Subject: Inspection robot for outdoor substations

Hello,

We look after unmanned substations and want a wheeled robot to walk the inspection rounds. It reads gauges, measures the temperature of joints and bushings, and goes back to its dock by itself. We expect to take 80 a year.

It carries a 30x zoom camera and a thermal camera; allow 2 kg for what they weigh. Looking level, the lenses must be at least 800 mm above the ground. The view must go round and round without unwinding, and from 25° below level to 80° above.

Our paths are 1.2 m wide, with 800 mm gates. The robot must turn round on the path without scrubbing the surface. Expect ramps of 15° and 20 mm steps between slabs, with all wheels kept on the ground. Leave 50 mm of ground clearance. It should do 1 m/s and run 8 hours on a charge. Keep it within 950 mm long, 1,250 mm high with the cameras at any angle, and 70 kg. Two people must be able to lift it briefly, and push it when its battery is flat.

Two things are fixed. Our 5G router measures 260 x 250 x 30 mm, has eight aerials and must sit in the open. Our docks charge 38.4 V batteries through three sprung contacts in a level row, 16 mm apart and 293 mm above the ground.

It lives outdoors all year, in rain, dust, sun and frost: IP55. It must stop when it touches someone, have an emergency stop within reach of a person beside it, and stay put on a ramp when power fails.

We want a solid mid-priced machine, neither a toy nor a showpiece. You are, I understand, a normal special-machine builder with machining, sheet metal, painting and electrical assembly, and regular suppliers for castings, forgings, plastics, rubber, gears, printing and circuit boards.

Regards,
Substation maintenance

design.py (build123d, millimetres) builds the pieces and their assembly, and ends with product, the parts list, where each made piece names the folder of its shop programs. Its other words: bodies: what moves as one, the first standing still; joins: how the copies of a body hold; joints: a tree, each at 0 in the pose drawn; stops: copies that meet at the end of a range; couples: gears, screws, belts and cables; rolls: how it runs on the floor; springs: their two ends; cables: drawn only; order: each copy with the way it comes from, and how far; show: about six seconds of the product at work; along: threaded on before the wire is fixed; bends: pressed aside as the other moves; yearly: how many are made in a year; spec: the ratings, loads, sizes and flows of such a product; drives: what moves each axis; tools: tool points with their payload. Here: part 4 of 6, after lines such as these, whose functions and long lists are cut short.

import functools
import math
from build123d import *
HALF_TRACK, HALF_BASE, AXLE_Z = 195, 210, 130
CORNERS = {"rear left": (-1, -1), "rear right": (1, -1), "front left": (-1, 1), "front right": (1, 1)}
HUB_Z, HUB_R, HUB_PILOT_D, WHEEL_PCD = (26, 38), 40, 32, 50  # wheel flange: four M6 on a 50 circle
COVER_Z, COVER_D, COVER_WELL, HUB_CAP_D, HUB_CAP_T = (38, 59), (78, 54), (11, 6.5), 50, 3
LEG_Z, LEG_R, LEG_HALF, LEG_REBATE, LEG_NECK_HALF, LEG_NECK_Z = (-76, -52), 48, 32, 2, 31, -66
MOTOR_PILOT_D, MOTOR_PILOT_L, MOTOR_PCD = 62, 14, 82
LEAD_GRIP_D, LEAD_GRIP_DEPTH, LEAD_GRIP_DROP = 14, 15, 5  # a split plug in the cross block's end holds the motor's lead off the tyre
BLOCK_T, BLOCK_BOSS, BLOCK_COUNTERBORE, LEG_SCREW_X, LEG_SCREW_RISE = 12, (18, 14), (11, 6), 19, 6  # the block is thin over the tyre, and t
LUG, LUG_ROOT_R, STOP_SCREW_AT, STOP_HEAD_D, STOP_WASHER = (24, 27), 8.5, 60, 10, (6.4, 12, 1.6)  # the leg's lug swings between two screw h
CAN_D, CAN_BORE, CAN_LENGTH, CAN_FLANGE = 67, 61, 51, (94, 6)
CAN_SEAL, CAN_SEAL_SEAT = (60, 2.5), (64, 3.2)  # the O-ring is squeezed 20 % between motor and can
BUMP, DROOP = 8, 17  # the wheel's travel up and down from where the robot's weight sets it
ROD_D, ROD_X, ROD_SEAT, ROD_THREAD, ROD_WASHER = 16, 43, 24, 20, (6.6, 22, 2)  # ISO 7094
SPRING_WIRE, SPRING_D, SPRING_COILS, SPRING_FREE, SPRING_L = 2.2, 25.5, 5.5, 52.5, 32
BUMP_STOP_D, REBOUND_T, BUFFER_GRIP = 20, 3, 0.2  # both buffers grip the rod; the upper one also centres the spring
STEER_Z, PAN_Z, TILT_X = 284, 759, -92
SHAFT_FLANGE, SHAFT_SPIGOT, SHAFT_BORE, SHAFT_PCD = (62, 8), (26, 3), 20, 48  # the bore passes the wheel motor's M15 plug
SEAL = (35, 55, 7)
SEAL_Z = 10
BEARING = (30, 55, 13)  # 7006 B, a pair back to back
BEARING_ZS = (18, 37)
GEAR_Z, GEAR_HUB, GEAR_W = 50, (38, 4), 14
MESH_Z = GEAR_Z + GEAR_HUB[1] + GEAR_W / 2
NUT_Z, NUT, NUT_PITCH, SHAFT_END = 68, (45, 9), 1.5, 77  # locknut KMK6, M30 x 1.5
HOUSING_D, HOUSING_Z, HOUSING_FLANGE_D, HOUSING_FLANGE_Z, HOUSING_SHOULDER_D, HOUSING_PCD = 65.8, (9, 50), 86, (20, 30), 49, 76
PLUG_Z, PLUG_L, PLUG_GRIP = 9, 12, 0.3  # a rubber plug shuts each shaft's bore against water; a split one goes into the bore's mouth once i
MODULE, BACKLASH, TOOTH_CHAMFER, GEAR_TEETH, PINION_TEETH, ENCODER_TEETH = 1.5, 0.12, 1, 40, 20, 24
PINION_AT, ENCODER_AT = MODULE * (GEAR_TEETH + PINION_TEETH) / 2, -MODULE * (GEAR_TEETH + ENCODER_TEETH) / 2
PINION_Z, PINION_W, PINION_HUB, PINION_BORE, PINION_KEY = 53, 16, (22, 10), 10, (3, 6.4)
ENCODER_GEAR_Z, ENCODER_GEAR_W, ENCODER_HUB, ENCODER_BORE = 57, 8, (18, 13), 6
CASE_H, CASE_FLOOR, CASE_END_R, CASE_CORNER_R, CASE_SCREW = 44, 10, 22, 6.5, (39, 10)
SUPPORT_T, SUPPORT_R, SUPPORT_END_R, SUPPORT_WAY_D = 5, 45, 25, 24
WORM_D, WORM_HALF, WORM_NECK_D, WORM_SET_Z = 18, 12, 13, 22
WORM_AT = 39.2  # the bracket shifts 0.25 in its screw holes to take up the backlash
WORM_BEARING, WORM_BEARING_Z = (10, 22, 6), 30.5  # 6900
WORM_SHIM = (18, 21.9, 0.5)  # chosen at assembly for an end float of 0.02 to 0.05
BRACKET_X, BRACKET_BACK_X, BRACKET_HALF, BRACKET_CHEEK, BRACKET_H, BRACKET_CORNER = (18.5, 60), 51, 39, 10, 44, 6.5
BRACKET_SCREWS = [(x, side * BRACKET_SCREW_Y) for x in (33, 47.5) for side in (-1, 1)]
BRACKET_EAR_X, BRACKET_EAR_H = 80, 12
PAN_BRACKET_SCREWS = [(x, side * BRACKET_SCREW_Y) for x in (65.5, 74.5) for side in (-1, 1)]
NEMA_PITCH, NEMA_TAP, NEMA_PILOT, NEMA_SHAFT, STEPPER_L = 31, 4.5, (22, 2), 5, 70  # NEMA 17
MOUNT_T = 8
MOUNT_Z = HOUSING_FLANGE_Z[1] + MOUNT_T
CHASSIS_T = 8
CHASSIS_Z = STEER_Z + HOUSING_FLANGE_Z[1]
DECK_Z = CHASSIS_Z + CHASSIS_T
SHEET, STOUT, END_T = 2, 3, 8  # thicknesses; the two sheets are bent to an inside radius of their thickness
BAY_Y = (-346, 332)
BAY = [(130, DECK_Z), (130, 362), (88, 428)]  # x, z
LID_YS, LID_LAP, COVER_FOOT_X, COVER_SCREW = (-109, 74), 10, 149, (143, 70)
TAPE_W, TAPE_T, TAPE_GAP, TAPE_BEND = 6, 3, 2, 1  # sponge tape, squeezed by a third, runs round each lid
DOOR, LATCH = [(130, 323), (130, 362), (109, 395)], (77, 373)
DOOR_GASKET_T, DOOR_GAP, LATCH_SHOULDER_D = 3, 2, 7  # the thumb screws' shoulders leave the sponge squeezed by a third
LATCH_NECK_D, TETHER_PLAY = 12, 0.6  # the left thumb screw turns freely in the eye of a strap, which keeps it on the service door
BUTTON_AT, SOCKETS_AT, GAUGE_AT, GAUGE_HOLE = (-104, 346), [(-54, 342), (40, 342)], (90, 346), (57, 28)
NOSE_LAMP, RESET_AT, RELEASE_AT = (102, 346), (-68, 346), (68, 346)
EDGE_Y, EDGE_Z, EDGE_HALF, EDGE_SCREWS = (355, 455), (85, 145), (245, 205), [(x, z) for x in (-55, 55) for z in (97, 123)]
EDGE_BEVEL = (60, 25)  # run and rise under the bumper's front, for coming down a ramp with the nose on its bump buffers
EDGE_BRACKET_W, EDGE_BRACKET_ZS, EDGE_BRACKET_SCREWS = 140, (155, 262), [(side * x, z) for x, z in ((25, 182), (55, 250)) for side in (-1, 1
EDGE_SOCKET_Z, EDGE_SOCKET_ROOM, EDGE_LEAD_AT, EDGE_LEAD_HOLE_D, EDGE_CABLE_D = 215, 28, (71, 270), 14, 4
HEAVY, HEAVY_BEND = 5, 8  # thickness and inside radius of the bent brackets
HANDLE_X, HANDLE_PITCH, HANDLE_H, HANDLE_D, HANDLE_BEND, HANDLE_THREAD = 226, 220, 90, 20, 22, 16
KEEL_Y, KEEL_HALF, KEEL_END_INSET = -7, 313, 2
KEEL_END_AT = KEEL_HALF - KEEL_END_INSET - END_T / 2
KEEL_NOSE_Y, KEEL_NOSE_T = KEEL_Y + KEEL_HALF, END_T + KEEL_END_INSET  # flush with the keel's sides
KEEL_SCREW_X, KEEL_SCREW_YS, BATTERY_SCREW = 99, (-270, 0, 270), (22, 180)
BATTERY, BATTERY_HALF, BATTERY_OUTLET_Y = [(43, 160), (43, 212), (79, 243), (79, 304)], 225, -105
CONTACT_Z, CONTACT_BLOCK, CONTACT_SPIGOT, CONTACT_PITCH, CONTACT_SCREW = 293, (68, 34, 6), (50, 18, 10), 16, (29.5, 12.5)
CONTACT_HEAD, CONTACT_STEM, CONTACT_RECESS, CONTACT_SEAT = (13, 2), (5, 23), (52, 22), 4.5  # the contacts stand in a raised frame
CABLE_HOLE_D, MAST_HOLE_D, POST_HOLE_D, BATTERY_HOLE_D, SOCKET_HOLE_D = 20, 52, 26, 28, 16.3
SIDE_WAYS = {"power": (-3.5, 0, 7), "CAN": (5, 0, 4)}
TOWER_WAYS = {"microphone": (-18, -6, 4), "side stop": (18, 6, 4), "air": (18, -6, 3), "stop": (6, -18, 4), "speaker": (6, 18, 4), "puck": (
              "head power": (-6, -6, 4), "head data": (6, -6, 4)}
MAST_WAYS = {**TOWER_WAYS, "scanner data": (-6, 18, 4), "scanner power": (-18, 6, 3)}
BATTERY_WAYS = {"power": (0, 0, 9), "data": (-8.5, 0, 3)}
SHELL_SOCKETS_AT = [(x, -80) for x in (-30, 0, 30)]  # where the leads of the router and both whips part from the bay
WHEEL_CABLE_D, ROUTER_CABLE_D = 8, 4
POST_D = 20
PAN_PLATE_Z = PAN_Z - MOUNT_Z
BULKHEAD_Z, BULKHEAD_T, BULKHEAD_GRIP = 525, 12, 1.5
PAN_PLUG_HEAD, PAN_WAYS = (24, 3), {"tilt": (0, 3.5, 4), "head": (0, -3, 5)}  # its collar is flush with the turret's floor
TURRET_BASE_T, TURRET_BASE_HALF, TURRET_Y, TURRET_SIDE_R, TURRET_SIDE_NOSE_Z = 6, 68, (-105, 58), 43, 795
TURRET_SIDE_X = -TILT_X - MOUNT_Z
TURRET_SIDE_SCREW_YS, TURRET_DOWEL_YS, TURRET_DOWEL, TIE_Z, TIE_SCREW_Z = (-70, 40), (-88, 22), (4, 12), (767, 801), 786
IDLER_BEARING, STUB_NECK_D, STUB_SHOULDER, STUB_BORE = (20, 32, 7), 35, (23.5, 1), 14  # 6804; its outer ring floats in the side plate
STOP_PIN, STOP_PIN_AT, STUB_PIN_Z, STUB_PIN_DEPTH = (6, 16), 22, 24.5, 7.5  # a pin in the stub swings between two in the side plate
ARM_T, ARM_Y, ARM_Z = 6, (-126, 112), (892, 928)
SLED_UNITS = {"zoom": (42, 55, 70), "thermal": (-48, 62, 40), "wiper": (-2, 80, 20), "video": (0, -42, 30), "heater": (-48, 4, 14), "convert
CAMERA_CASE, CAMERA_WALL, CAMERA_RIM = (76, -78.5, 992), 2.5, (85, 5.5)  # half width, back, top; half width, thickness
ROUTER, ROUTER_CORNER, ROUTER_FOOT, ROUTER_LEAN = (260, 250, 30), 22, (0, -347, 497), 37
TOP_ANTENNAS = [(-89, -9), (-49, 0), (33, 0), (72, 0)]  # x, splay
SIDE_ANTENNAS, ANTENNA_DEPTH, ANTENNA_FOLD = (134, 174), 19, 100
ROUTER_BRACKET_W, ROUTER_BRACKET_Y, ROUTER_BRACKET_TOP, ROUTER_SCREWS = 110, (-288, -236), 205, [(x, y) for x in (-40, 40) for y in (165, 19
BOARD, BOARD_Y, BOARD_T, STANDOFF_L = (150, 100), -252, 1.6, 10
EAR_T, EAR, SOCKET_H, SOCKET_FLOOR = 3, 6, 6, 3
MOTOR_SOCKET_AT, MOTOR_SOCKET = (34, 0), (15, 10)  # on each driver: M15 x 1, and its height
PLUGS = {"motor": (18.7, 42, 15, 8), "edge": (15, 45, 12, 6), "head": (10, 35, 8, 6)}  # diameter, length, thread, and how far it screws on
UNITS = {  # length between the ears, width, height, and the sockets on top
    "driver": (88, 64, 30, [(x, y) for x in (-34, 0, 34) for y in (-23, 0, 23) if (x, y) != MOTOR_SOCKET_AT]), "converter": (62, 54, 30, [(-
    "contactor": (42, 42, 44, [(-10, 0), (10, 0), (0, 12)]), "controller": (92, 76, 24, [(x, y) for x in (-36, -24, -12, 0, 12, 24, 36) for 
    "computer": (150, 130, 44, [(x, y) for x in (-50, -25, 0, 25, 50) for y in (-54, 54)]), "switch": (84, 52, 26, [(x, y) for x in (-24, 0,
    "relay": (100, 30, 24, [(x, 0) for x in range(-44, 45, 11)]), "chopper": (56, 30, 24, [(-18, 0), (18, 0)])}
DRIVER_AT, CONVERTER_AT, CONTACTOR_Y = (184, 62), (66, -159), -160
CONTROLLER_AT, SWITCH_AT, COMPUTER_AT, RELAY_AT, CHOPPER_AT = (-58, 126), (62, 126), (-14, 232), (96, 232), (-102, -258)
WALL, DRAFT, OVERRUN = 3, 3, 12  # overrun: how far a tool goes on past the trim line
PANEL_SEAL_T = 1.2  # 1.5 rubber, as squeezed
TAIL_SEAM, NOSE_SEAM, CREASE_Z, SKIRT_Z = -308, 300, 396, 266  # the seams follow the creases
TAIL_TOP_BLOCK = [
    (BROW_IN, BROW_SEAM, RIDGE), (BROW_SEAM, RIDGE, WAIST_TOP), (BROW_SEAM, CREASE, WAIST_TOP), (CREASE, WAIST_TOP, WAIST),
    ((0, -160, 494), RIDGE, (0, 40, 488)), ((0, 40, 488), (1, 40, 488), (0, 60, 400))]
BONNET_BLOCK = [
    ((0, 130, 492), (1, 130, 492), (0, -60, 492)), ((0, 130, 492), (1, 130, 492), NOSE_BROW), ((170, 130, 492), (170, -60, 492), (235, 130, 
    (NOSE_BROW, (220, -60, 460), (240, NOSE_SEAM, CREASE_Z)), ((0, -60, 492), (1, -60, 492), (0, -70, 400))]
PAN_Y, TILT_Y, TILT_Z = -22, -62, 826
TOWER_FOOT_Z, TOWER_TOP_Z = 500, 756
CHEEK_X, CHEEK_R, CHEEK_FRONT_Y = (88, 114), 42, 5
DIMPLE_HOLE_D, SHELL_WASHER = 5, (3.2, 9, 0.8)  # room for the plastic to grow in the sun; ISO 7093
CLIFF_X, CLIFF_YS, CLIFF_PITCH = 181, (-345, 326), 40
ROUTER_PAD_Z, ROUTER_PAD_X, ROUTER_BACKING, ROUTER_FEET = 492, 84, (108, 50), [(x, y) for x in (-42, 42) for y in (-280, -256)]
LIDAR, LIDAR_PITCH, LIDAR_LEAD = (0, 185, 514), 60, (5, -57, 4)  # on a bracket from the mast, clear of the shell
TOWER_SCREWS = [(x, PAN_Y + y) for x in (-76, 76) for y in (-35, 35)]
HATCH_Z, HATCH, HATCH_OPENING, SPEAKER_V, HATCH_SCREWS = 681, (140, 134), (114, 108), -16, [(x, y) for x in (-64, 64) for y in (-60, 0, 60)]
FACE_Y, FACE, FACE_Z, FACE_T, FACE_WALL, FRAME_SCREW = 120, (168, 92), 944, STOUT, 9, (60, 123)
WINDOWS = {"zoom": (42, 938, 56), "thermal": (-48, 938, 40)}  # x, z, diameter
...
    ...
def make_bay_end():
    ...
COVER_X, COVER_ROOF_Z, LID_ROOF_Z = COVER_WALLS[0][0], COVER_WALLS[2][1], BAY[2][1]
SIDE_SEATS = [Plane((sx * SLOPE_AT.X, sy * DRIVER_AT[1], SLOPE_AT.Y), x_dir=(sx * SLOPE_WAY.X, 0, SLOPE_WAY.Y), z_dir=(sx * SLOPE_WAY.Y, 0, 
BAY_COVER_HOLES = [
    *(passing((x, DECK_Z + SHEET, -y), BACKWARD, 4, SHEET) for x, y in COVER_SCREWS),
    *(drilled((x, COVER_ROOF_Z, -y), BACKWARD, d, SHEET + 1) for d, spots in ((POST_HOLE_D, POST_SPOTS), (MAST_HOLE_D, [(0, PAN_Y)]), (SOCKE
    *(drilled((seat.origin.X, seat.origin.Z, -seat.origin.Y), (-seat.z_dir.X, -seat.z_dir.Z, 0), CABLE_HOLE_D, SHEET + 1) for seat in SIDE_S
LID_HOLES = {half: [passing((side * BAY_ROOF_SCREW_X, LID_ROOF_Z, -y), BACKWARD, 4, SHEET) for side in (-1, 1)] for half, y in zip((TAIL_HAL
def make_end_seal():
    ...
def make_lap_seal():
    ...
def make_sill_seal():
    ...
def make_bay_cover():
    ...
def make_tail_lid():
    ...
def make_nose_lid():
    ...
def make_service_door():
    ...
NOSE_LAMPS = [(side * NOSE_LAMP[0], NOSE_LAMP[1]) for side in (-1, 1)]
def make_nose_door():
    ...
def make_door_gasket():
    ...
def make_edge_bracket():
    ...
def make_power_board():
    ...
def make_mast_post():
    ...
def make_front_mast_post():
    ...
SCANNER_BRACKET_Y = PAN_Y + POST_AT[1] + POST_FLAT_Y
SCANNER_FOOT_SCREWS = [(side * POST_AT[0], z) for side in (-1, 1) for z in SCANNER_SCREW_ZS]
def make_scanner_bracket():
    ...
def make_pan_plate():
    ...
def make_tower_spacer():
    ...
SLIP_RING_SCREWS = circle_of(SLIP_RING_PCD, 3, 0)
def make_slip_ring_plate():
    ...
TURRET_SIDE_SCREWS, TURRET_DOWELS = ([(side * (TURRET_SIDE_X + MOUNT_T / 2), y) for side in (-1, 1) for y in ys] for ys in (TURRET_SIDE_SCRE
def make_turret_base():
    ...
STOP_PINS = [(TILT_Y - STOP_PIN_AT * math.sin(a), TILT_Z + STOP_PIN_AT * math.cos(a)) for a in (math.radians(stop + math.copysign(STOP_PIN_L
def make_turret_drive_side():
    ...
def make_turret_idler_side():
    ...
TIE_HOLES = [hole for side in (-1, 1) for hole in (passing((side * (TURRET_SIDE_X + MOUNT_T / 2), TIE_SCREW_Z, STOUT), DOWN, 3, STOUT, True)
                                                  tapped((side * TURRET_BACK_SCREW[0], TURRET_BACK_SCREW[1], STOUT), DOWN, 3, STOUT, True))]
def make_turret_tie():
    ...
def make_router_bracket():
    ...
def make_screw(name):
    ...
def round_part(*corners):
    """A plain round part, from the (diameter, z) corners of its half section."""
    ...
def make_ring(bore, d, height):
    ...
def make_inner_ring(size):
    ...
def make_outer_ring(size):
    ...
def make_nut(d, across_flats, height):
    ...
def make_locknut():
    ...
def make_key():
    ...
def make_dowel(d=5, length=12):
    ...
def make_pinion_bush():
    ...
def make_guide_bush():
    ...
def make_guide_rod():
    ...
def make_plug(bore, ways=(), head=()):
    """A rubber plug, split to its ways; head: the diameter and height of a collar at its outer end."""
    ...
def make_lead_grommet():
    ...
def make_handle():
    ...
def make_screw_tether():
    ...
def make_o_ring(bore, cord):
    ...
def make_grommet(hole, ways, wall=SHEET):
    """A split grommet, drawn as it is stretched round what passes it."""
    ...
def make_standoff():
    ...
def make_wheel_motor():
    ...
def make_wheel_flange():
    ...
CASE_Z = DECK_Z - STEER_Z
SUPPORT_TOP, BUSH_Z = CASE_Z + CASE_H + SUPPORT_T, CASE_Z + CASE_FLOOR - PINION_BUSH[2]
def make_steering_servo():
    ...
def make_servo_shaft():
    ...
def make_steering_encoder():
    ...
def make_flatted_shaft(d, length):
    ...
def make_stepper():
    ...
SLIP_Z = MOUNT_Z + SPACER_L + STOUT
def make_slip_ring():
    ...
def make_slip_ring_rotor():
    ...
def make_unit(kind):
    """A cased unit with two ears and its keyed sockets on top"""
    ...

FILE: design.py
def make_cable_plug(kind):
    """A keyed round plug, from its socket's mouth; the motor's screws over its socket, the others into theirs"""
    d, length, m, on = PLUGS[kind]
    nose = [(0, 0), (m, 0), (m, -on), (d, -on)] if kind == "motor" else [(0, -on), (m, -on), (m, 0), (d, 0)]
    return round_part(*nose, (d, 0.7 * length - on), (0.7 * d, length - on), (0, length - on))


BATTERY_OUTLET_Z = CHASSIS_Z - 3


def make_battery():
    with BuildPart() as pack:
        add(prism(both_sides(BATTERY), Plane.XZ, -BATTERY_HALF, BATTERY_HALF))
        add([rod(22, BATTERY[3][1], BATTERY_OUTLET_Z, Plane((0, BATTERY_OUTLET_Y - KEEL_Y, 0))), block((-24, 24), (-BATTERY_HALF - SOCKET_H, 0), (CONTACT_Z - 6, CONTACT_Z + 6))])
        add([rod(5, 0, 10, Plane((a * BATTERY_SCREW[0], b * BATTERY_SCREW[1], BATTERY[0][1]))) for a, b in CORNERS.values()], mode=Mode.SUBTRACT)
    return pack.part


SOCKET_MOUTH = 8
FITTINGS = {  # thread, its length, and the head's (diameter, z) corners
    "button": (22, 30, [(28, 0), (28, 2), (20, 3), (19, 2), (18, 4), (0, 4.5)]), "socket": (16, 18, [(24, 0), (24, 2), (21, 2), (21, 8), (16, 8), (16, SOCKET_FLOOR), (0, SOCKET_FLOOR)]),
    "sonar": (18, 24, [(30, 0), (29, 2.5), (23, 2.5), (22, 1.5), (0, 1.5)]), "lamp": (16, 26, [(22, 0), (22, 3), (18, 3), (10, 4.5), (0, 5)]),
    "stop": (22, 38, [(30, 0), (30, 6), (18, 6), (18, 14), (38, 14), (38, 20), (30, 24), (0, 25)]), "puck": (12, 14, [(40, 0), (42, 3), (42, 8), (36, 13), (20, 15), (0, 15)]),
    "port": (12, 14, [(15, 0), (14, 2), (9, 2), (9, 1), (0, 1)]), "speaker": (22, 16, [(48, 0), (48, 8), (42, 10), (38, 7), (0, 7)]),
    "key": (16, 18, [(22, 0), (22, 2), (15, 3), (14, 2), (13, 3.5), (0, 4)]), "foot": (12, 16, [(32, 0), (32, 50), (28, 53), (8, 53), (8, 41), (0, 41)]),
    "edge": (16, 18, [(22, 0), (22, 2), (16, 2), (16, SOCKET_MOUTH), (12, SOCKET_MOUTH), (12, 0), (0, 0)]), "head": (12, 12, [(17, 0), (17, 2), (11, 2), (11, SOCKET_MOUTH), (8, SOCKET_MOUTH), (8, 0), (0, 0)]),
    "vent": (12, 10, [(17, 0), (17, 4), (14, 6), (0, 6)])}
NUTS = {12: (17, 4), 16: (19, 4), 18: (24, 4), 22: (26, 4)}  # across flats, height


@functools.cache
def make_fitting(kind):
    d, length, head = FITTINGS[kind]
    return round_part((0, -length), (d, -length), (d, 0), *head)


def make_edge_socket():
    body, length = make_fitting("edge"), FITTINGS["edge"][1]
    with BuildPart() as socket:
        add(body)
        add(rod(PLUGS["edge"][2], -length, SOCKET_MOUTH - length), mode=Mode.SUBTRACT)
    return socket.part


def make_panel_nut(d):
    return make_nut(d, *NUTS[d])


def make_stop_plate():
    with BuildPart() as plate:
        with BuildSketch():
            RectangleRounded(62, 50, 3)
            Circle(22.3 / 2, mode=Mode.SUBTRACT)
        extrude(amount=1.5)
    return plate.part


def make_thumb_screw():
    with BuildPart() as screw:
        revolve(section([(0, -11), (5, -11), (5, -DOOR_GAP - SHEET), (LATCH_SHOULDER_D, -DOOR_GAP - SHEET), (LATCH_SHOULDER_D, 0), (LATCH_NECK_D, 0), (LATCH_NECK_D, 4), (20, 4), (20, 9), (17, 11), (0, 11)]), Axis.Z)
        with PolarLocations(10.5, 12):
            Cylinder(1.2, 24, mode=Mode.SUBTRACT)
    return screw.part


def make_battery_gauge():
    w, h = GAUGE_HOLE[0] / 2 - 0.1, GAUGE_HOLE[1] / 2 - 0.2
    with BuildPart() as gauge:
        add([block((-31, 31), (-16.5, 16.5), (0, 3)), block((2.5 - w, w - 2.5), (-h, h), (-16, 0))])
        add(block((-26, 26), (-11.5, 11.5), (2.5, 3)), mode=Mode.SUBTRACT)
        for s in (-1, 1):  # two spring catches
            add(prism([(s * x, z) for x, z in ((w - 3, -16), (w, -16), (w, -7), (w + 0.7, -SHEET - 0.6), (w + 0.7, -SHEET), (w, -SHEET), (w, -0.5), (w - 1, -0.5), (w - 1, -14.5), (w - 3, -14.5))], Plane.XZ, -4, 4))
    return gauge.part


def make_safety_edge():
    (y0, y1), (back, front), (run, rise) = EDGE_Y, EDGE_HALF, EDGE_BEVEL
    with BuildPart() as edge:
        with BuildSketch(Plane.XY.offset(EDGE_Z[0])) as plan:
            add(outline(both_sides([(back, y0), (back, y0 + 25), (front, y1)])))
            fillet(plan.vertices().filter_by(lambda v: v.Y > y0 + 1), 25)
        extrude(amount=EDGE_Z[1] - EDGE_Z[0])
        with BuildSketch(Plane.YZ):
            Polygon((y1 - run, EDGE_Z[0]), (y1, EDGE_Z[0]), (y1, EDGE_Z[0] + rise), align=None)
        extrude(amount=back, both=True, mode=Mode.SUBTRACT)
        add([rod(5, 0, 9, axis((x, y0, z), FORWARD)) for x, z in EDGE_SCREWS], mode=Mode.SUBTRACT)
    return edge.part


def make_cliff_sensor():
    with BuildPart() as sensor:
        with BuildSketch():
            RectangleRounded(52, 22, 3)
        extrude(amount=-15)
        add([block((-14, 14), (-6, 6), (-15, -14)), *(block((-21, 21), y, (-11, -4)) for y in ((-11, -10), (10, 11)))], mode=Mode.SUBTRACT)  # its window, and a panel in each flank
        add([rod(d, z, -15, Plane((side * CLIFF_PITCH / 2, 0, 0))) for side in (-1, 1) for d, z in ((3.2, 0), (6.5, -3))], mode=Mode.SUBTRACT)
    return sensor.part


def make_cliff_gasket():
    with BuildPart() as gasket:
        with BuildSketch():
            RectangleRounded(52, 22, 3)
            with GridLocations(CLIFF_PITCH / 2, 1, 3, 1):
                Circle(3, mode=Mode.SUBTRACT)
        extrude(amount=PANEL_SEAL_T)
    return gasket.part


def make_laser_scanner():
    with BuildPart() as scanner:
        revolve(section([(0, 0), (103, 0), (103, 18), (99, 20), (99, 56), (103, 58), (103, 68), (95, 72), (0, 72)]), Axis.Z)
        add(block((-10, 10), (LIDAR_LEAD[1], 0), (1, 12)))
        add([rod(4, 0, 9, Plane((x, y, 0))) for x, y in circle_of(LIDAR_PITCH)], mode=Mode.SUBTRACT)
    return scanner.part


SMA_D, SMA_L, ROUTER_PLUG_V = 6.35, 8, 50
TOP_SOCKETS = [Plane((x, ROUTER[1], -ANTENNA_DEPTH), x_dir=LEFT, z_dir=FORWARD).location * Rot(0, 0, splay) for x, splay in TOP_ANTENNAS]
SIDE_SOCKETS = [Plane((side * ROUTER[0] / 2, v, -ANTENNA_DEPTH), x_dir=FORWARD, z_dir=(side, 0, 0)).location for side in (-1, 1) for v in SIDE_ANTENNAS]


def make_router():
    w, l, t = ROUTER
    with BuildPart() as router:
        with BuildSketch():
            with Locations((0, l / 2)):
                RectangleRounded(w, l, ROUTER_CORNER)
        extrude(amount=-t)
        fillet(router.faces().sort_by(Axis.Z)[-1].edges(), 7)
        chamfer(router.faces().sort_by(Axis.Z)[0].edges(), 4)
        add(block((-85, 85), (21, 24), (-1, 0)), mode=Mode.SUBTRACT)  # light guide
        add([block((70, 92), (-5, 5), (-24, -11)), rod(14, -t - SOCKET_H, -t, Plane((ROUTER_CABLE[0], ROUTER_PLUG_V, 0)))])
        add([place * rod(SMA_D, -1, SMA_L) for place in TOP_SOCKETS + SIDE_SOCKETS])
        add([rod(4, -t, 9 - t, Plane((x, v, 0))) for x, v in ROUTER_SCREWS], mode=Mode.SUBTRACT)
    return router.part


def blade(plane, length):
    with BuildSketch(plane) as paddle:
        RectangleRounded(22, 9, 4)
    solid = Solid.extrude(paddle.sketch.face(), plane.z_dir * length)
    return solid.fillet(2.5, solid.faces().sort_by(Axis(plane.origin, plane.z_dir))[-1].edges())


def make_side_antenna():
    with BuildPart() as antenna:
        revolve(section([(SMA_D, 0), (13, 0), (13, 14), (10, 15), (10, 19), (14, 20), (14, 32), (0, 32), (0, SMA_L + 1), (SMA_D, SMA_L + 1)]), Axis.Z)
        add(blade(Plane.XY.offset(30), 152))
    return antenna.part


def make_top_antenna():
    with BuildPart() as antenna:
        revolve(section([(SMA_D, 0), (13, 0), (13, 22), (0, 22), (0, SMA_L + 1), (SMA_D, SMA_L + 1)]), Axis.Z)
        add(blade(Plane(Pos(0, -3, 14) * Rot(-ANTENNA_FOLD, 0, 0)), 182))
    return antenna.part


def make_whip_antenna():
    return round_part((0, -10), (8, -10), (8, 0), (17, 0), (16, 70), (12, 130), (8, 198), (5, 201), (0, 201))


def sled_unit(name, *solids):
    """One of the units on the camera sled, with its two tapped holes"""
    with BuildPart() as unit:
        add(list(solids))
        add([rod(3, 0, 6, Plane((0, side * SLED_UNITS[name][2] / 2, 0))) for side in (-1, 1)], mode=Mode.SUBTRACT)
    return unit.part


LENS_H, LENS_Y, WIPER_H = WINDOWS["zoom"][1] - SLED_TOP, FACE_Y - FACE_WALL - 2, WIPER_AT[1] - SLED_TOP
VIDEO_PLUGS = (-42, -28, -14, 0, 14, 28, 42)


def make_zoom_camera():
    front = LENS_Y - SLED_UNITS["zoom"][1]
    return sled_unit("zoom", block((-25, 25), (-56, 20), (0, LENS_H + 28)), block((-20, 20), (0, 42), (0, 18)), rod(50, 0, front, axis((0, 0, LENS_H), FORWARD)))


def make_thermal_camera():
    front, lens = LENS_Y - SLED_UNITS["thermal"][1], axis((0, 0, LENS_H), FORWARD)
    return sled_unit("thermal", block((-21, 21), (-30, 8), (0, LENS_H + 21)), block((-12, 12), (0, 26), (0, 10)), rod(34, 0, front, lens), rod(42, front - 18, front, lens))


WIPER_NOSE, WIPER_HUB = 21, (8, 8)  # the arm's spindle is pushed into the servo's splined hub once the case is on


def make_wiper_servo():
    return sled_unit("wiper", block((-10, 10), (-18, WIPER_NOSE), (0, 38)).cut(rod(WIPER_HUB[0] + 0.1, WIPER_NOSE - WIPER_HUB[1] - 0.1, WIPER_NOSE, axis((0, 0, WIPER_H), FORWARD))))


def make_head_converter():
    return sled_unit("converter", block((-13, 13), (-25, 25), (0, 20)), block((-4.5, 4.5), (-22, -14), (0, 20 + SOCKET_H)))


def make_video_board():
    return sled_unit("video", block((-50, 50), (-24, 24), (0, 20)), *(block((x - 4.5, x + 4.5), (-4, 4), (0, 20 + SOCKET_H)) for x in VIDEO_PLUGS))


def make_fan_heater():
    return sled_unit("heater", block((-20, 20), (-12, 12), (0, 46)).cut(rod(34, -12, 12, axis((0, 0, 26), FORWARD)).cut(rod(14, -12, 12, axis((0, 0, 26), FORWARD)), block((-1, 1), (-12, 12), (0, 46)))))


WIPER_HUB_Z = SLED_UNITS["wiper"][1] + WIPER_NOSE - FACE_Y - FACE_T


def make_wiper_shaft():
    d, length = WIPER_HUB
    return round_part((0, WIPER_HUB_Z - length), (d, WIPER_HUB_Z - length), (d, WIPER_HUB_Z), (5, WIPER_HUB_Z), (5, WIPER_HUB_Z - length + 1), (0, WIPER_HUB_Z - length + 1))


def make_wiper_arm():
    with BuildPart() as arm:
        extrude(Pos(0, 0, 3) * hull([(0, 0, 5), (72, 0, 2)]), 4, dir=UP)
        add(rod(5, WIPER_HUB_Z - WIPER_HUB[1] + 1, 3))
    return arm.part


def make_wiper_blade():
    with BuildPart() as blade:
        add(block((23, 74), (-0.8, 0.8), (-0.3, 3)))  # drawn 0.3 into the glass, on which it presses
    return blade.part


def make_window(kind):
    d = WINDOWS[kind][2]
    return round_part((0, -WINDOW_FLANGE), (d + 8, -WINDOW_FLANGE), (d + 8, 0), (d, 0), (d, FACE_T), (0, FACE_T))


# ================================================================ Places
FLIP = Rot(180, 0, 0)


def at(point, way=UP):
    return axis(point, way).location


def spots(frame, points, z, flip=False):
    return [frame * Pos(x, y, z) * (FLIP if flip else Pos()) for x, y in points]


def in_holes(frame, holes, d):
    """The places of the screws that bear on the mouths of the holes of that diameter."""
    return [frame * at(h["at"], -Vector(h["along"])) for h in holes if h["d"] == d]


def point(frame, *local):
    return tuple((frame * Pos(*local)).position)


def way(frame, *local):
    return tuple(round(v, 4) for v in (frame * Pos(*local)).position - frame.position)


def meshed(gear_angle, toward, teeth):
    """The angle at which a wheel of so many teeth, lying toward that side, meshes with the steering gear."""
    return toward + 180 + 180 / teeth - (gear_angle - toward) * GEAR_TEETH / teeth


HERE = Location()
LEG_ANGLES = [math.degrees(math.atan2(y, x)) for x, y in STEER_SPOTS]
DRIVE_ANGLES = [0 if y < 0 else 180 for x, y in STEER_SPOTS]  # each servo stands toward the robot's middle
LEGS = [Pos(x, y, 0) * Rot(0, 0, a) for (x, y), a in zip(STEER_SPOTS, LEG_ANGLES)]
AXLES = [leg * Plane((0, 0, AXLE_Z), x_dir=FORWARD, z_dir=RIGHT).location for leg in LEGS]
RODS = [axle * rod_axis.location for axle in AXLES for rod_axis in ROD_AXES]
DRIVES = [Pos(x, y, STEER_Z) * Rot(0, 0, a) for (x, y), a in zip(STEER_SPOTS, DRIVE_ANGLES)]
PINIONS = [drive * Pos(0, PINION_AT, 0) * Rot(0, 0, meshed(a - b, 90, PINION_TEETH)) for drive, a, b in zip(DRIVES, LEG_ANGLES, DRIVE_ANGLES)]
ENCODER_GEARS = [drive * Pos(0, ENCODER_AT, 0) * Rot(0, 0, meshed(a - b, -90, ENCODER_TEETH)) for drive, a, b in zip(DRIVES, LEG_ANGLES, DRIVE_ANGLES)]
PAN = Plane((0, PAN_Y, PAN_Z), x_dir=FORWARD, z_dir=DOWN).location
TILT, IDLER = (Plane((side * TILT_X, TILT_Y, TILT_Z), x_dir=DOWN, z_dir=(side, 0, 0)).location for side in (1, -1))
SHAFTS = [*(leg * Pos(0, 0, STEER_Z) for leg in LEGS), PAN, TILT]
HOUSINGS = [*(drive * Rot(0, 0, 45) for drive in DRIVES), PAN, TILT]
WORM_AXES = [joint * Plane((WORM_AT, 0, MESH_Z), x_dir=LEFT, z_dir=FORWARD).location for joint in (PAN, TILT)]
WORMS = [worm * Rot(0, 0, 180) for worm in WORM_AXES]
TAIL, NOSE = (Plane((0, y, 0), x_dir=(-s, 0, 0), z_dir=(0, s, 0)).location for y, s in zip(BAY_Y, (-1, 1)))
DOOR_FACE = DOOR_GAP + SHEET
ON_SEAL = DOOR_FACE + PANEL_SEAL_T
KEEL_SIDES = [Plane((0, KEEL_Y, 0), x_dir=(s, 0, 0), z_dir=(0, -s, 0)).location for s in (1, -1)]
KEEL_TAIL, KEEL_NOSE = (side * Pos(0, 0, KEEL_END_AT - END_T / 2) for side in KEEL_SIDES)
CONTACTS = KEEL_TAIL * Pos(0, CONTACT_Z, END_T)
UPRIGHT, SIDEWAYS = Plane.XZ.location, Plane.YZ.location
DRIVERS = [Pos(x, y, DECK_Z) * Rot(0, 0, math.copysign(90, y)) for x, y in DRIVER_SPOTS]
CONVERTERS = [Pos(x, y, DECK_Z) * Rot(0, 0, 90) for x, y in CONVERTER_SPOTS]
CONTACTOR, RELAY, CHOPPER = (Pos(x, y, DECK_Z) * Rot(0, 0, 90) for x, y in ((0, CONTACTOR_Y), RELAY_AT, CHOPPER_AT))
CONTROLLER, SWITCH, COMPUTER = (Pos(x, y, DECK_Z) for x, y in (CONTROLLER_AT, SWITCH_AT, COMPUTER_AT))
BUTTON, GAUGE = TAIL * Pos(*BUTTON_AT, ON_SEAL), TAIL * Pos(*GAUGE_AT, DOOR_FACE)
SOCKETS, SHELL_SOCKETS = spots(TAIL, SOCKETS_AT, ON_SEAL), spots(HERE, SHELL_SOCKETS_AT, COVER_ROOF_Z + PANEL_SEAL_T)
RESET, RELEASE = spots(NOSE, (RESET_AT, RELEASE_AT), ON_SEAL)
EDGE_SOCKET = KEEL_NOSE * Pos(0, EDGE_SOCKET_Z, KEEL_NOSE_T + PANEL_SEAL_T)
HEAD_SOCKET, HEAD_VENT = (port.offset(PANEL_SEAL_T).location for port in CAMERA_PORTS)
EDGE_PLUGS, HEAD_PLUG = [EDGE_SOCKET * Pos(0, 0, SOCKET_MOUTH), EDGE_SOCKET * Pos(0, 0, -FITTINGS["edge"][1]) * FLIP], HEAD_SOCKET * Pos(0, 0, SOCKET_MOUTH)
MOTOR_PLUGS = [driver * Pos(*MOTOR_SOCKET_AT, UNITS["driver"][2] + MOTOR_SOCKET[1]) for driver in DRIVERS]
FACE_FRONT = lambda x, z: Plane((x, FACE_Y + FACE_T, z), x_dir=RIGHT, z_dir=FORWARD).location
LAMPS = [*spots(NOSE, NOSE_LAMPS, ON_SEAL), FACE_FRONT(*LAMP_AT) * Pos(0, 0, PANEL_SEAL_T - FACE_T)]
HATCH_PLACE = HATCH_SEAT.offset(TAPE_GAP).location
STOP_SEATS, SPEAKER = [STOP_SEAT.location, SIDE_STOP_SEAT.location], HATCH_PLACE * Pos(0, SPEAKER_V, SHEET)
CLIFFS = [seat.offset(-PANEL_SEAL_T).location for seat in CLIFF_SEATS]
SONARS, WHIP_FEET = ([seat.offset(PANEL_SEAL_T).location for seat in seats] for seats in (SONAR_SEATS, WHIP_SEATS))
CAPS = [Plane((side * CHEEK_X[1], TILT_Y, TILT_Z), x_dir=FORWARD, z_dir=(side, 0, 0)).location for side in (-1, 1)]
ARMS = [SIDEWAYS * Pos(0, 0, x) for x in (TILT_X - ARM_T, -TILT_X)]
TIE = UPRIGHT * Pos(0, 0, -TURRET_Y[0])
ROUTER_PLACE = ROUTER_SEAT.location
ON_SLED = {name: Pos(x, y, SLED_TOP) for name, (x, y, pitch) in SLED_UNITS.items()}
behind = lambda place, thickness: place * Pos(0, 0, -thickness) * FLIP
SOCKET_WALLS = [(place, wall) for places, wall in ((SOCKETS + LAMPS[:2], SHEET), (LAMPS[2:], FACE_WALL), ([RESET, RELEASE], SHEET), ([EDGE_SOCKET], KEEL_NOSE_T), (SHELL_SOCKETS, SHEET)) for place in places]

SHELL_SCREWS = in_holes(HERE, [hole for half in (TAIL_HALF, NOSE_HALF) for side in (-1, 1) for hole in skirt_holes(side, half)], DIMPLE_HOLE_D)

CREASE_PLACES = {half: [crease_seat(half, side)[0].location for side in (-1, 1)] for half in CREASE_SEAMS}
LAP_PLACES = [lap_seat(facet, y, side).location for facet, y in ((TAIL_TOP_BLOCK[0], TAIL_SEAM), (BONNET_BLOCK[1], NOSE_SEAM)) for side in (-1, 1)]

# Screws in metal get medium threadlocker. Spur gears and seals get lithium grease, and the worms a calcium sulphonate grease
# without friction modifiers (0.10 to 0.15), with which their 4.8 degree lead locks itself
SCREWS = {
    "Block screw": "ISO4762 M6x14", "Leg screw": "ISO4762 M8x25", "Rod screw": "ISO7380 M6x20", "Can screw": "ISO4762 M5x40", "Wheel bolt": "ISO4762 M6x20", "Hub screw": "ISO7380 M6x35", "Stop screw": "ISO4762 M6x8",
    "Case screw": "ISO4762 M5x30", "Support screw": "ISO4762 M4x12", "Servo screw": "ISO4762 M4x12", "Encoder screw": "ISO4762 M3x10", "Pinion set screw": "ISO4026 M4x6", "Encoder set screw": "ISO4026 M3x6",
    "Housing screw": "ISO4762 M5x16", "Bracket screw": "ISO4762 M4x14", "Pan bracket screw": "ISO4762 M4x20", "Stepper screw": "ISO4762 M3x14", "Worm set screw": "ISO4026 M3x4", "Long screw": "ISO4762 M5x65", "Slip ring screw": "ISO7380 M3x6",
    "Post screw": "ISO4762 M8x20", "Keel screw": "ISO7380 M5x8", "Keel end screw": "ISO7380 M4x10", "Battery screw": "ISO7380 M5x10", "Contact block screw": "ISO7380 M3x12", "Handle screw": "ISO4762 M8x20",
    "Bay end screw": "ISO4762 M4x16", "Bay cover screw": "ISO7380 M4x10", "Lid screw": "ISO7380 M4x12", "Unit screw": "ISO7380 M4x10", "Board screw": "ISO7380 M3x6", "Edge screw": "ISO7380 M5x12", "Edge bracket screw": "ISO7380 M5x16",
    "Shell screw": "ISO7380 M3x12", "Cliff screw": "ISO7380 M3x10", "Scanner screw": "ISO7380 M4x12", "Scanner bracket screw": "ISO7380 M5x16", "Router foot screw": "ISO7380 M4x12", "Router screw": "ISO7380 M4x12",
    "Tower screw": "ISO7380 M3x35", "Hatch screw": "ISO7380 M3x10", "Flange screw": "ISO10642 M6x12", "Turret side screw": "ISO10642 M4x12", "Tie screw": "ISO10642 M3x10", "Turret cover screw": "ISO7380 M3x8",
    "Sled screw": "ISO10642 M3x10", "Camera screw": "ISO10642 M3x8", "Camera case screw": "ISO4762 M3x10", "Hood foot screw": "ISO7380 M3x6", "Cover screw": "ISO4762 M3x10", "Hood screw": "TAPPING 2.9x9.5", "Cap screw": "TAPPING 2.9x13"}


def screws(name, places):
    return [place * make_screw(SCREWS[name]) for place in places]


def copies(piece, places):
    return [place * piece for place in places]


def raised(places, z, flip=False):
    return [place * Pos(0, 0, z) * (FLIP if flip else HERE) for place in places]


def each(frames, points, z, flip=False):
    return [place for frame in frames for place in spots(frame, points, z, flip)]


def set_screws(name, frames, flat, z):
    length = float(SCREWS[name].split("x")[1])
    return screws(name, [frame * at((-flat - length, 0, z), LEFT) for frame in frames])


if __name__ == "__main__":
    assembly = Compound(children=[
        Pos(0, 0, CHASSIS_Z) * make_chassis_plate(),  # Chassis plate-1
        *copies(make_tyre(), AXLES),  # Tyre
        *copies(make_rim(), AXLES),  # Rim
        *copies(make_hub_cover(), AXLES),  # Hub cover
        *copies(make_hub_cap(), raised(AXLES, COVER_Z[1])),  # Hub cap
        *screws("Hub screw", raised(AXLES, COVER_Z[1] + HUB_CAP_T - 1)),  # Hub screw
        *screws("Wheel bolt", each(AXLES, circle_of(WHEEL_PCD), HUB_Z[1])),  # Wheel bolt
        *copies(make_wheel_motor(), AXLES),  # Wheel motor
        *copies(make_wheel_flange(), AXLES),  # Wheel flange
        *copies(make_leg(), AXLES),  # Leg
        *copies(make_motor_carrier(), AXLES),  # Motor carrier
        *copies(make_guide_rod(), raised(RODS, ROD_Y[0])),  # Guide rod
        *copies(make_guide_bush(), raised(RODS, CARRIER_Y[1]) + raised(RODS, CARRIER_Y[0], True)),  # Guide bush
        *copies(make_wheel_spring(), raised(RODS, SPRING_Y)),  # Wheel spring
        *copies(make_ring(ROD_D - BUFFER_GRIP, BUMP_STOP_D, SPRING_L - BUMP), raised(RODS, SPRING_Y + BUMP)),  # Bump buffer
        *copies(make_ring(ROD_D - BUFFER_GRIP, ROD_WASHER[1], REBOUND_T), raised(RODS, ROD_Y[0])),  # Rebound buffer
        *copies(make_ring(*ROD_WASHER), raised(RODS, ROD_Y[0], True)),  # Rod washer
        *screws("Rod screw", raised(RODS, CROWN_Y[1]) + raised(RODS, ROD_Y[0] - ROD_WASHER[2], True)),  # Rod screw
        *copies(make_plug(LEAD_GRIP_D, [(0, 0, WHEEL_CABLE_D)]), [shaft * LEAD_GRIP_SEAT.offset(-LEAD_GRIP_DEPTH).location for shaft in SHAFTS[:4]]),  # Lead grip
        *copies(make_lead_grommet(), AXLES),  # Lead grommet
        *copies(make_o_ring(*CAN_SEAL), raised(AXLES, LEG_Z[0] - CAN_SEAL_SEAT[1] / 2)),  # Can seal
        *copies(make_motor_can(), raised(AXLES, LEG_Z[0], True)),  # Motor can
        *screws("Can screw", each(AXLES, circle_of(MOTOR_PCD), LEG_Z[0] - CAN_FLANGE[1], True)),  # Can screw
        *screws("Leg screw", each(AXLES, LEG_SCREWS, LEG_NECK_Z, True)),  # Leg screw
        *copies(make_cross_block(), SHAFTS[:4]),  # Cross block
        *screws("Block screw", each(SHAFTS[:4], circle_of(SHAFT_PCD), BLOCK_COUNTERBORE[1] - BLOCK_T, True)),  # Block screw
        *copies(make_bearing_housing(), HOUSINGS),  # Bearing housing
        *copies(make_joint_shaft(), SHAFTS),  # Joint shaft
        *copies(make_outer_ring(BEARING), [joint * Pos(0, 0, z) for joint in HOUSINGS for z in BEARING_ZS]),  # Joint bearing outer
        *copies(make_inner_ring(BEARING), [joint * Pos(0, 0, z) for joint in SHAFTS for z in BEARING_ZS]),  # Joint bearing inner
        *copies(make_ring(*SEAL), raised(HOUSINGS, SEAL_Z)),  # Shaft seal
        *copies(make_key(), [joint * KEY_SEAT.location for joint in SHAFTS]),  # Key
        *copies(make_dowel(), each([*SHAFTS, IDLER], [DOWEL_AT], -5) + each(DRIVES, CASE_DOWELS, CASE_Z + CASE_H - CASE_DOWEL_DEPTH)),  # Dowel
        *copies(make_locknut(), raised(SHAFTS, NUT_Z)),  # Locknut
        *copies(make_plug(SHAFT_BORE, [(0, 0, WHEEL_CABLE_D)]), raised(SHAFTS[:4], SHAFT_END - PLUG_L)),  # Shaft plug
        PAN * Pos(0, 0, -SHAFT_SPIGOT[1]) * make_plug(SHAFT_BORE, PAN_WAYS.values(), PAN_PLUG_HEAD),  # Pan plug-1
        TILT * Pos(0, 0, PLUG_Z) * make_plug(SHAFT_BORE),  # Blind plug-1
        IDLER * Pos(0, 0, MOUNT_Z - PLUG_L) * make_plug(STUB_BORE, [(0, 0, PAN_WAYS["head"][2])]),  # Stub plug-1
        *copies(make_steering_gear(), raised(SHAFTS[:4], GEAR_Z)),  # Steering gear
        *screws("Stop screw", spots(HERE, STOP_SCREWS, CHASSIS_Z - STOP_WASHER[2], True)),  # Stop screw
        *copies(make_ring(*STOP_WASHER), spots(HERE, STOP_SCREWS, CHASSIS_Z, True)),  # Stop washer
        *copies(make_gear_case(), raised(DRIVES, CASE_Z)),  # Gear case
        *screws("Case screw", each(DRIVES, circle_of(HOUSING_PCD), CASE_Z + CASE_FLOOR)),  # Case screw
        *copies(make_pinion_bush(), each(DRIVES, [(0, PINION_AT)], BUSH_Z)),  # Pinion bush
        *copies(make_support_plate(), raised(DRIVES, SUPPORT_TOP - SUPPORT_T)),  # Support plate
        *screws("Support screw", each(DRIVES, CASE_SCREWS, SUPPORT_TOP)),  # Support screw
        *copies(make_grommet(SUPPORT_WAY_D, [(0, 0, WHEEL_CABLE_D + 0.5)], SUPPORT_T), raised(DRIVES, SUPPORT_TOP)),  # Leg grommet
        *copies(make_steering_servo(), each(DRIVES, [(0, PINION_AT)], SUPPORT_TOP)),  # Steering servo
        *copies(make_servo_shaft(), raised(PINIONS, SUPPORT_TOP)),  # Servo shaft
        *screws("Servo screw", each(DRIVES, SERVO_SCREWS, SUPPORT_TOP - SUPPORT_T, True)),  # Servo screw
        *copies(make_pinion(), raised(PINIONS, PINION_Z)),  # Pinion
        *set_screws("Pinion set screw", PINIONS, PINION_BORE / 2 - 0.015, PINION_Z + PINION_SET_Z),  # Pinion set screw
        *copies(make_steering_encoder(), each(DRIVES, [(0, ENCODER_AT)], SUPPORT_TOP)),  # Steering encoder
        *copies(make_flatted_shaft(ENCODER_BORE, 22), raised(ENCODER_GEARS, SUPPORT_TOP)),  # Encoder shaft
        *screws("Encoder screw", each(DRIVES, ENCODER_SCREWS, SUPPORT_TOP - SUPPORT_T, True)),  # Encoder screw
        *copies(make_encoder_gear(), raised(ENCODER_GEARS, ENCODER_GEAR_Z)),  # Encoder gear
        *set_screws("Encoder set screw", ENCODER_GEARS, ENCODER_BORE / 2 - 0.5, ENCODER_GEAR_Z + ENCODER_SET_Z),  # Encoder set screw
        *copies(make_keel_side(), KEEL_SIDES),  # Keel side
        KEEL_TAIL * make_keel_tail(),  # Keel tail-1
        KEEL_NOSE * make_keel_nose(),  # Keel nose-1
        *screws("Keel screw", spots(HERE, KEEL_SCREWS, CHASSIS_Z - SHEET, True)),  # Keel screw
        *screws("Keel end screw", [place for side in KEEL_SIDES for place in in_holes(side, KEEL_SIDE_HOLES, CLEARANCE[4])]),  # Keel end screw
        Pos(0, KEEL_Y, 0) * make_battery(),  # Battery-1
        *screws("Battery screw", [place for side in KEEL_SIDES for place in in_holes(side, KEEL_SIDE_HOLES[-2:], CLEARANCE[5])]),  # Battery screw
        CONTACTS * make_contact_block(),  # Contact block-1
        *screws("Contact block screw", spots(CONTACTS, CONTACT_SCREWS, CONTACT_BLOCK[2])),  # Contact block screw
        *copies(make_charging_contact(), spots(CONTACTS, [(k * CONTACT_PITCH, 0) for k in (-1, 0, 1)], CONTACT_SEAT)),  # Charging contact
        *copies(make_nut(5, 8, 4.7), spots(CONTACTS, [(k * CONTACT_PITCH, 0) for k in (-1, 0, 1)], -CONTACT_SPIGOT[2], True)),  # Contact nut
        *copies(make_bay_end(), raised([TAIL, NOSE], -END_T)),  # Bay end
        *screws("Bay end screw", spots(HERE, BAY_END_SCREWS, CHASSIS_Z, True)),  # Bay end screw
        *copies(make_sill_seal(), [Pos(side * (BAY[0][0] - SHEET / 2), 0, DECK_Z) for side in (-1, 1)]),  # Sill seal
        *copies(make_end_seal(), [Pos(0, y, 0) * UPRIGHT for y in BAY_END_YS]),  # End seal
        *copies(make_lap_seal(), [Pos(0, y + math.copysign(LID_LAP / 2, y), 0) * UPRIGHT for y in LID_YS]),  # Lap seal
        *copies(make_handle(), [Pos(side * HANDLE_X, 0, CHASSIS_Z) for side in (-1, 1)]),  # Handle
        *screws("Handle screw", spots(HERE, HANDLE_SCREWS, DECK_Z)),  # Handle screw
        UPRIGHT * make_bay_cover(),  # Bay cover-1
        *screws("Bay cover screw", in_holes(UPRIGHT, BAY_COVER_HOLES, CLEARANCE[4])),  # Bay cover screw
        UPRIGHT * make_tail_lid(),  # Tail lid-1
        UPRIGHT * make_nose_lid(),  # Nose lid-1
        *screws("Lid screw", in_holes(UPRIGHT, LID_HOLES[TAIL_HALF] + LID_HOLES[NOSE_HALF], CLEARANCE[4])),  # Lid screw
        *copies(make_grommet(CABLE_HOLE_D, SIDE_WAYS.values()), [seat.location for seat in SIDE_SEATS]),  # Side grommet
        *copies(make_grommet(POST_HOLE_D, [(0, 0, POST_D)]), spots(HERE, POST_SPOTS, COVER_ROOF_Z)),  # Post grommet
        Pos(0, PAN_Y, COVER_ROOF_Z) * make_grommet(MAST_HOLE_D, MAST_WAYS.values()),  # Mast grommet-1
        Pos(0, BATTERY_OUTLET_Y, DECK_Z) * make_grommet(BATTERY_HOLE_D, BATTERY_WAYS.values(), CHASSIS_T),  # Battery grommet-1
        Pos(*EDGE_LEAD_AT, DECK_Z) * make_grommet(EDGE_LEAD_HOLE_D, [(0, 0, EDGE_CABLE_D)], CHASSIS_T),  # Edge grommet-1
        *copies(make_door_gasket(), [TAIL, NOSE]),  # Door gasket
        TAIL * Pos(0, 0, DOOR_GAP) * make_service_door(),  # Service door-1
        NOSE * Pos(0, 0, DOOR_GAP) * make_nose_door(),  # Nose door-1
        *copies(make_thumb_screw(), each([TAIL, NOSE], [(side * LATCH[0], LATCH[1]) for side in (-1, 1)], DOOR_FACE)),  # Thumb screw
        TAIL * Pos(-LATCH[0], LATCH[1], DOOR_FACE) * make_screw_tether(),  # Screw tether-1
        BUTTON * make_fitting("button"),  # Power button-1
        *copies(make_fitting("socket"), SOCKETS),  # Service socket
        *copies(make_fitting("socket"), SHELL_SOCKETS),  # Shell socket
        RESET * make_fitting("key"),  # Reset button-1
        RELEASE * make_fitting("key"),  # Release button-1
        EDGE_SOCKET * make_edge_socket(),  # Edge socket-1
        *copies(make_cable_plug("edge"), EDGE_PLUGS),  # Edge plug
        GAUGE * make_battery_gauge(),  # Battery gauge-1
        *copies(make_fitting("lamp"), LAMPS),  # Lamp
        BUTTON * Pos(0, 0, -PANEL_SEAL_T) * make_ring(22.2, 28, PANEL_SEAL_T),  # Button seal-1
        *copies(make_ring(16.2, 22, PANEL_SEAL_T), raised([place for place, _ in SOCKET_WALLS], -PANEL_SEAL_T)),  # Socket seal
        HERE * make_safety_edge(),  # Safety edge-1
        SIDEWAYS * make_edge_bracket(),  # Edge bracket-1
        *screws("Edge bracket screw", [at((x, KEEL_NOSE_Y + HEAVY, z), FORWARD) for x, z in EDGE_BRACKET_SCREWS]),  # Edge bracket screw
        *screws("Edge screw", [at((x, EDGE_Y[0] - HEAVY, z), BACKWARD) for x, z in EDGE_SCREWS]),  # Edge screw
        *copies(make_standoff(), spots(HERE, BOARD_SPOTS, DECK_Z)),  # Standoff
        Pos(0, BOARD_Y, DECK_Z + STANDOFF_L) * make_power_board(),  # Power board-1
        *screws("Board screw", spots(HERE, BOARD_SPOTS, DECK_Z + STANDOFF_L + BOARD_T)),  # Board screw
        *copies(make_unit("driver"), DRIVERS),  # Corner driver
        *copies(make_cable_plug("motor"), MOTOR_PLUGS),  # Motor plug
        CONVERTERS[0] * make_unit("converter"),  # Main converter-1
        CONVERTERS[1] * make_unit("converter"),  # Logic converter-1
        CONTACTOR * make_unit("contactor"),  # Contactor-1
        CHOPPER * make_unit("chopper"),  # Brake chopper-1
        RELAY * make_unit("relay"),  # Safety relay-1
        CONTROLLER * make_unit("controller"),  # Motion controller-1
        COMPUTER * make_unit("computer"),  # Computer-1
        SWITCH * make_unit("switch"),  # Network switch-1
        *screws("Unit screw", spots(HERE, UNIT_SCREWS, DECK_Z + EAR_T)),  # Unit screw
        HERE * make_tail_deck(),  # Tail deck-1
        HERE * make_nose_deck(),  # Nose deck-1
        HERE * make_left_tail_skirt(),  # Left tail skirt-1
        HERE * make_right_tail_skirt(),  # Right tail skirt-1
        HERE * make_left_nose_skirt(),  # Left nose skirt-1
        HERE * make_right_nose_skirt(),  # Right nose skirt-1
        HERE * make_tail_fascia(),  # Tail fascia-1
        HERE * make_nose_fascia(),  # Nose fascia-1
        *copies(make_tail_seam_strip(), CREASE_PLACES[TAIL_HALF]),  # Tail seam strip
        *copies(make_nose_seam_strip(), CREASE_PLACES[NOSE_HALF]),  # Nose seam strip
        *copies(make_seam_lap(), LAP_PLACES),  # Seam lap
        *screws("Shell screw", raised(SHELL_SCREWS, SHELL_WASHER[2])),  # Shell screw
        *copies(make_ring(*SHELL_WASHER), SHELL_SCREWS),  # Shell washer
        *copies(make_fitting("sonar"), SONARS),  # Ultrasonic sensor
        *copies(make_ring(18.2, 28, PANEL_SEAL_T), raised(SONARS, -PANEL_SEAL_T)),  # Sensor seal
        *copies(make_cliff_gasket(), CLIFFS),  # Cliff sensor gasket
        *copies(make_cliff_sensor(), CLIFFS),  # Cliff sensor
        *screws("Cliff screw", each(CLIFFS, [(side * CLIFF_PITCH / 2, 0) for side in (-1, 1)], -3, True)),  # Cliff screw
        *copies(make_nut(3, 5.5, 2.4), each(CLIFFS, [(side * CLIFF_PITCH / 2, 0) for side in (-1, 1)], PANEL_SEAL_T + WALL)),  # Cliff nut
        Pos(*LIDAR) * make_laser_scanner(),  # Laser scanner-1
        *screws("Scanner screw", spots(Pos(*LIDAR), circle_of(LIDAR_PITCH), -HEAVY, True)),  # Scanner screw
        SIDEWAYS * make_scanner_bracket(),  # Scanner bracket-1
        *screws("Scanner bracket screw", [at((x, SCANNER_BRACKET_Y + HEAVY, z), FORWARD) for x, z in SCANNER_FOOT_SCREWS]),  # Scanner bracket screw
        *copies(make_fitting("foot"), WHIP_FEET),  # Antenna foot
        *copies(make_ring(12.2, 28, PANEL_SEAL_T), raised(WHIP_FEET, -PANEL_SEAL_T)),  # Antenna seal
        *copies(make_whip_antenna(), raised(WHIP_FEET, FITTINGS["foot"][2][2][1])),  # Whip antenna
        SIDEWAYS * make_router_bracket(),  # Router bracket-1
        Pos(0, ROUTER_BACKING_Y, ROUTER_PAD_Z - WALL - STOUT) * make_router_backing(),  # Router backing-1
        *screws("Router foot screw", spots(HERE, ROUTER_FEET, ROUTER_PAD_Z - WALL - STOUT, True)),  # Router foot screw
        Pos(*ROUTER_CABLE, ROUTER_PAD_Z) * make_grommet(CABLE_HOLE_D, [(0, 0, ROUTER_CABLE_D)], WALL),  # Router grommet-1
        ROUTER_PLACE * make_router(),  # Router-1
        *screws("Router screw", spots(ROUTER_PLACE, ROUTER_SCREWS, -ROUTER[2] - HEAVY, True)),  # Router screw
        *copies(make_top_antenna(), [ROUTER_PLACE * socket for socket in TOP_SOCKETS]),  # Top antenna
        *copies(make_side_antenna(), [ROUTER_PLACE * socket for socket in SIDE_SOCKETS]),  # Side antenna
        *copies(make_mast_post(), spots(HERE, POST_SPOTS[:2], DECK_Z)),  # Mast post
        *copies(make_front_mast_post(), spots(HERE, POST_SPOTS[2:], DECK_Z)),  # Front mast post
        *screws("Post screw", spots(HERE, POST_SPOTS, CHASSIS_Z, True) + spots(HERE, POST_SPOTS, PAN_PLATE_Z + MOUNT_T)),  # Post screw
        Pos(0, PAN_Y, PAN_PLATE_Z) * make_pan_plate(),  # Pan plate-1
        *screws("Housing screw", spots(PAN, circle_of(HOUSING_PCD, 2, 0), MOUNT_Z) + spots(TILT, circle_of(HOUSING_PCD, start=0), MOUNT_Z)),  # Housing screw
        *copies(make_worm_wheel(), raised([PAN, TILT], GEAR_Z)),  # Worm wheel
        PAN * Pos(0, 0, MOUNT_Z) * make_pan_bracket(),  # Pan bracket-1

        *screws("Pan bracket screw", spots(PAN, PAN_BRACKET_SCREWS, MOUNT_Z + BRACKET_EAR_H)),  # Pan bracket screw
        TILT * Pos(0, 0, MOUNT_Z) * make_worm_bracket(),  # Worm bracket-1
        *screws("Bracket screw", spots(TILT, BRACKET_SCREWS, MOUNT_Z - MOUNT_T, True)),  # Bracket screw
        *copies(make_worm(), WORMS),  # Worm
        *copies(make_outer_ring(WORM_BEARING), [worm * Pos(0, 0, z) for worm in WORM_AXES for z in (-WORM_END, WORM_BEARING_Z)]),  # Worm bearing outer
        *copies(make_inner_ring(WORM_BEARING), [worm * Pos(0, 0, z) for worm in WORM_AXES for z in (-WORM_END, WORM_BEARING_Z)]),  # Worm bearing inner
        *copies(make_ring(*WORM_SHIM), raised(WORM_AXES, WORM_END)),  # Worm shim
        *copies(make_stepper(), raised(WORM_AXES, BRACKET_HALF)),  # Stepper
        *copies(make_flatted_shaft(NEMA_SHAFT, 22), raised(WORMS, BRACKET_HALF)),  # Stepper shaft
        *screws("Stepper screw", each(WORM_AXES, STEPPER_SCREWS, BRACKET_HALF - BRACKET_CHEEK, True)),  # Stepper screw
        *set_screws("Worm set screw", WORMS, NEMA_SHAFT / 2 - 0.5, WORM_SET_Z),  # Worm set screw
        *copies(make_spacer(), spots(PAN, circle_of(HOUSING_PCD, 2, 90), MOUNT_Z)),  # Spacer
        *screws("Long screw", spots(PAN, circle_of(HOUSING_PCD, 2, 90), SLIP_Z)),  # Long screw
        PAN * Pos(0, 0, SLIP_Z - STOUT) * make_slip_ring_plate(),  # Slip ring plate-1
        PAN * Pos(0, 0, SLIP_Z) * make_slip_ring(),  # Slip ring-1
        PAN * Pos(0, 0, SLIP_Z) * make_slip_ring_rotor(),  # Slip ring rotor-1
        PAN * Pos(0, 0, SLIP_Z - 20) * make_ring(7.8, SHAFT_BORE + 0.3, 8),  # Slip ring bush-1
        *screws("Slip ring screw", spots(PAN, SLIP_RING_SCREWS, SLIP_Z + 2.5)),  # Slip ring screw
        Pos(0, 0, BULKHEAD_Z) * make_tower_bulkhead(),  # Tower bulkhead-1
        Pos(0, PAN_Y, BULKHEAD_Z + BULKHEAD_T) * make_grommet(MAST_HOLE_D, TOWER_WAYS.values(), BULKHEAD_T),  # Bulkhead grommet-1
        HERE * make_tower(),  # Tower-1
        Pos(0, PAN_Y, TOWER_TOP_Z) * make_ring(TOWER_NECK_D + 2, TOWER_NECK_D + 14, PAN_Z - TOWER_TOP_Z + 1),  # Neck seal-1
        *copies(make_tower_spacer(), spots(HERE, TOWER_SCREWS, PAN_PLATE_Z + MOUNT_T)),  # Tower spacer
        *screws("Tower screw", spots(HERE, TOWER_SCREWS, TOWER_TOP_Z)),  # Tower screw
        PUCK_SEAT.location * make_fitting("puck"),  # Puck antenna-1
        HATCH_SEAT.offset(-WALL - STOUT).location * make_hatch_frame(),  # Hatch frame-1
        HATCH_SEAT.location * make_hatch_gasket(),  # Hatch gasket-1
        HATCH_PLACE * make_tower_hatch(),  # Tower hatch-1
        *screws("Hatch screw", spots(HATCH_PLACE, HATCH_SCREWS, SHEET)),  # Hatch screw
        *copies(make_stop_plate(), STOP_SEATS),  # Stop plate
        *copies(make_fitting("stop"), raised(STOP_SEATS, 1.5)),  # Stop button
        LEFT_PORT.location * make_fitting("port"),  # Microphone-1
        RIGHT_PORT.location * make_fitting("port"),  # Air sensor-1
        SPEAKER * make_fitting("speaker"),  # Speaker-1
        *copies(make_panel_nut(12), [behind(seat.location, WALL) for seat in (*WHIP_SEATS, PUCK_SEAT, LEFT_PORT, RIGHT_PORT)] + [behind(port.location, CAMERA_WALL) for port in CAMERA_PORTS]),  # Small nut
        *copies(make_panel_nut(16), [behind(place, PANEL_SEAL_T + wall) for place, wall in SOCKET_WALLS]),  # Socket nut
        *copies(make_panel_nut(18), [behind(seat.location, WALL) for seat in SONAR_SEATS]),  # Sensor nut
        *copies(make_panel_nut(22), [behind(BUTTON, PANEL_SEAL_T + SHEET), *(behind(seat, WALL) for seat in STOP_SEATS), behind(SPEAKER, SHEET)]),  # Button nut
        Pos(0, 0, PAN_Z) * make_turret_base(),  # Turret base-1
        SIDEWAYS * Pos(0, 0, -TURRET_SIDE_X - MOUNT_T) * make_turret_drive_side(),  # Turret drive side-1
        SIDEWAYS * Pos(0, 0, TURRET_SIDE_X) * make_turret_idler_side(),  # Turret idler side-1
        *screws("Turret side screw", spots(HERE, TURRET_SIDE_SCREWS, PAN_Z, True)),  # Turret side screw
        *copies(make_dowel(*TURRET_DOWEL), spots(HERE, TURRET_DOWELS, PAN_Z)),  # Turret dowel
        *copies(make_dowel(*STOP_PIN), [*spots(SIDEWAYS, STOP_PINS, TURRET_SIDE_X), IDLER * at((STUB_PIN_DEPTH - STUB_NECK_D / 2, 0, STUB_PIN_Z), LEFT)]),  # Stop pin
        TIE * make_turret_tie(),  # Turret tie-1
        *screws("Tie screw", in_holes(TIE, TIE_HOLES, CLEARANCE[3])),  # Tie screw
        *screws("Flange screw", each([PAN, TILT, IDLER], circle_of(SHAFT_PCD), -ARM_T, True)),  # Flange screw
        HERE * make_turret_back_cover(),  # Turret back cover-1
        HERE * make_turret_front_cover(),  # Turret front cover-1
        HERE * make_turret_seam_seal(),  # Turret seam seal-1
        HERE * make_left_seam_seal(),  # Left seam seal-1
        HERE * make_right_seam_seal(),  # Right seam seal-1
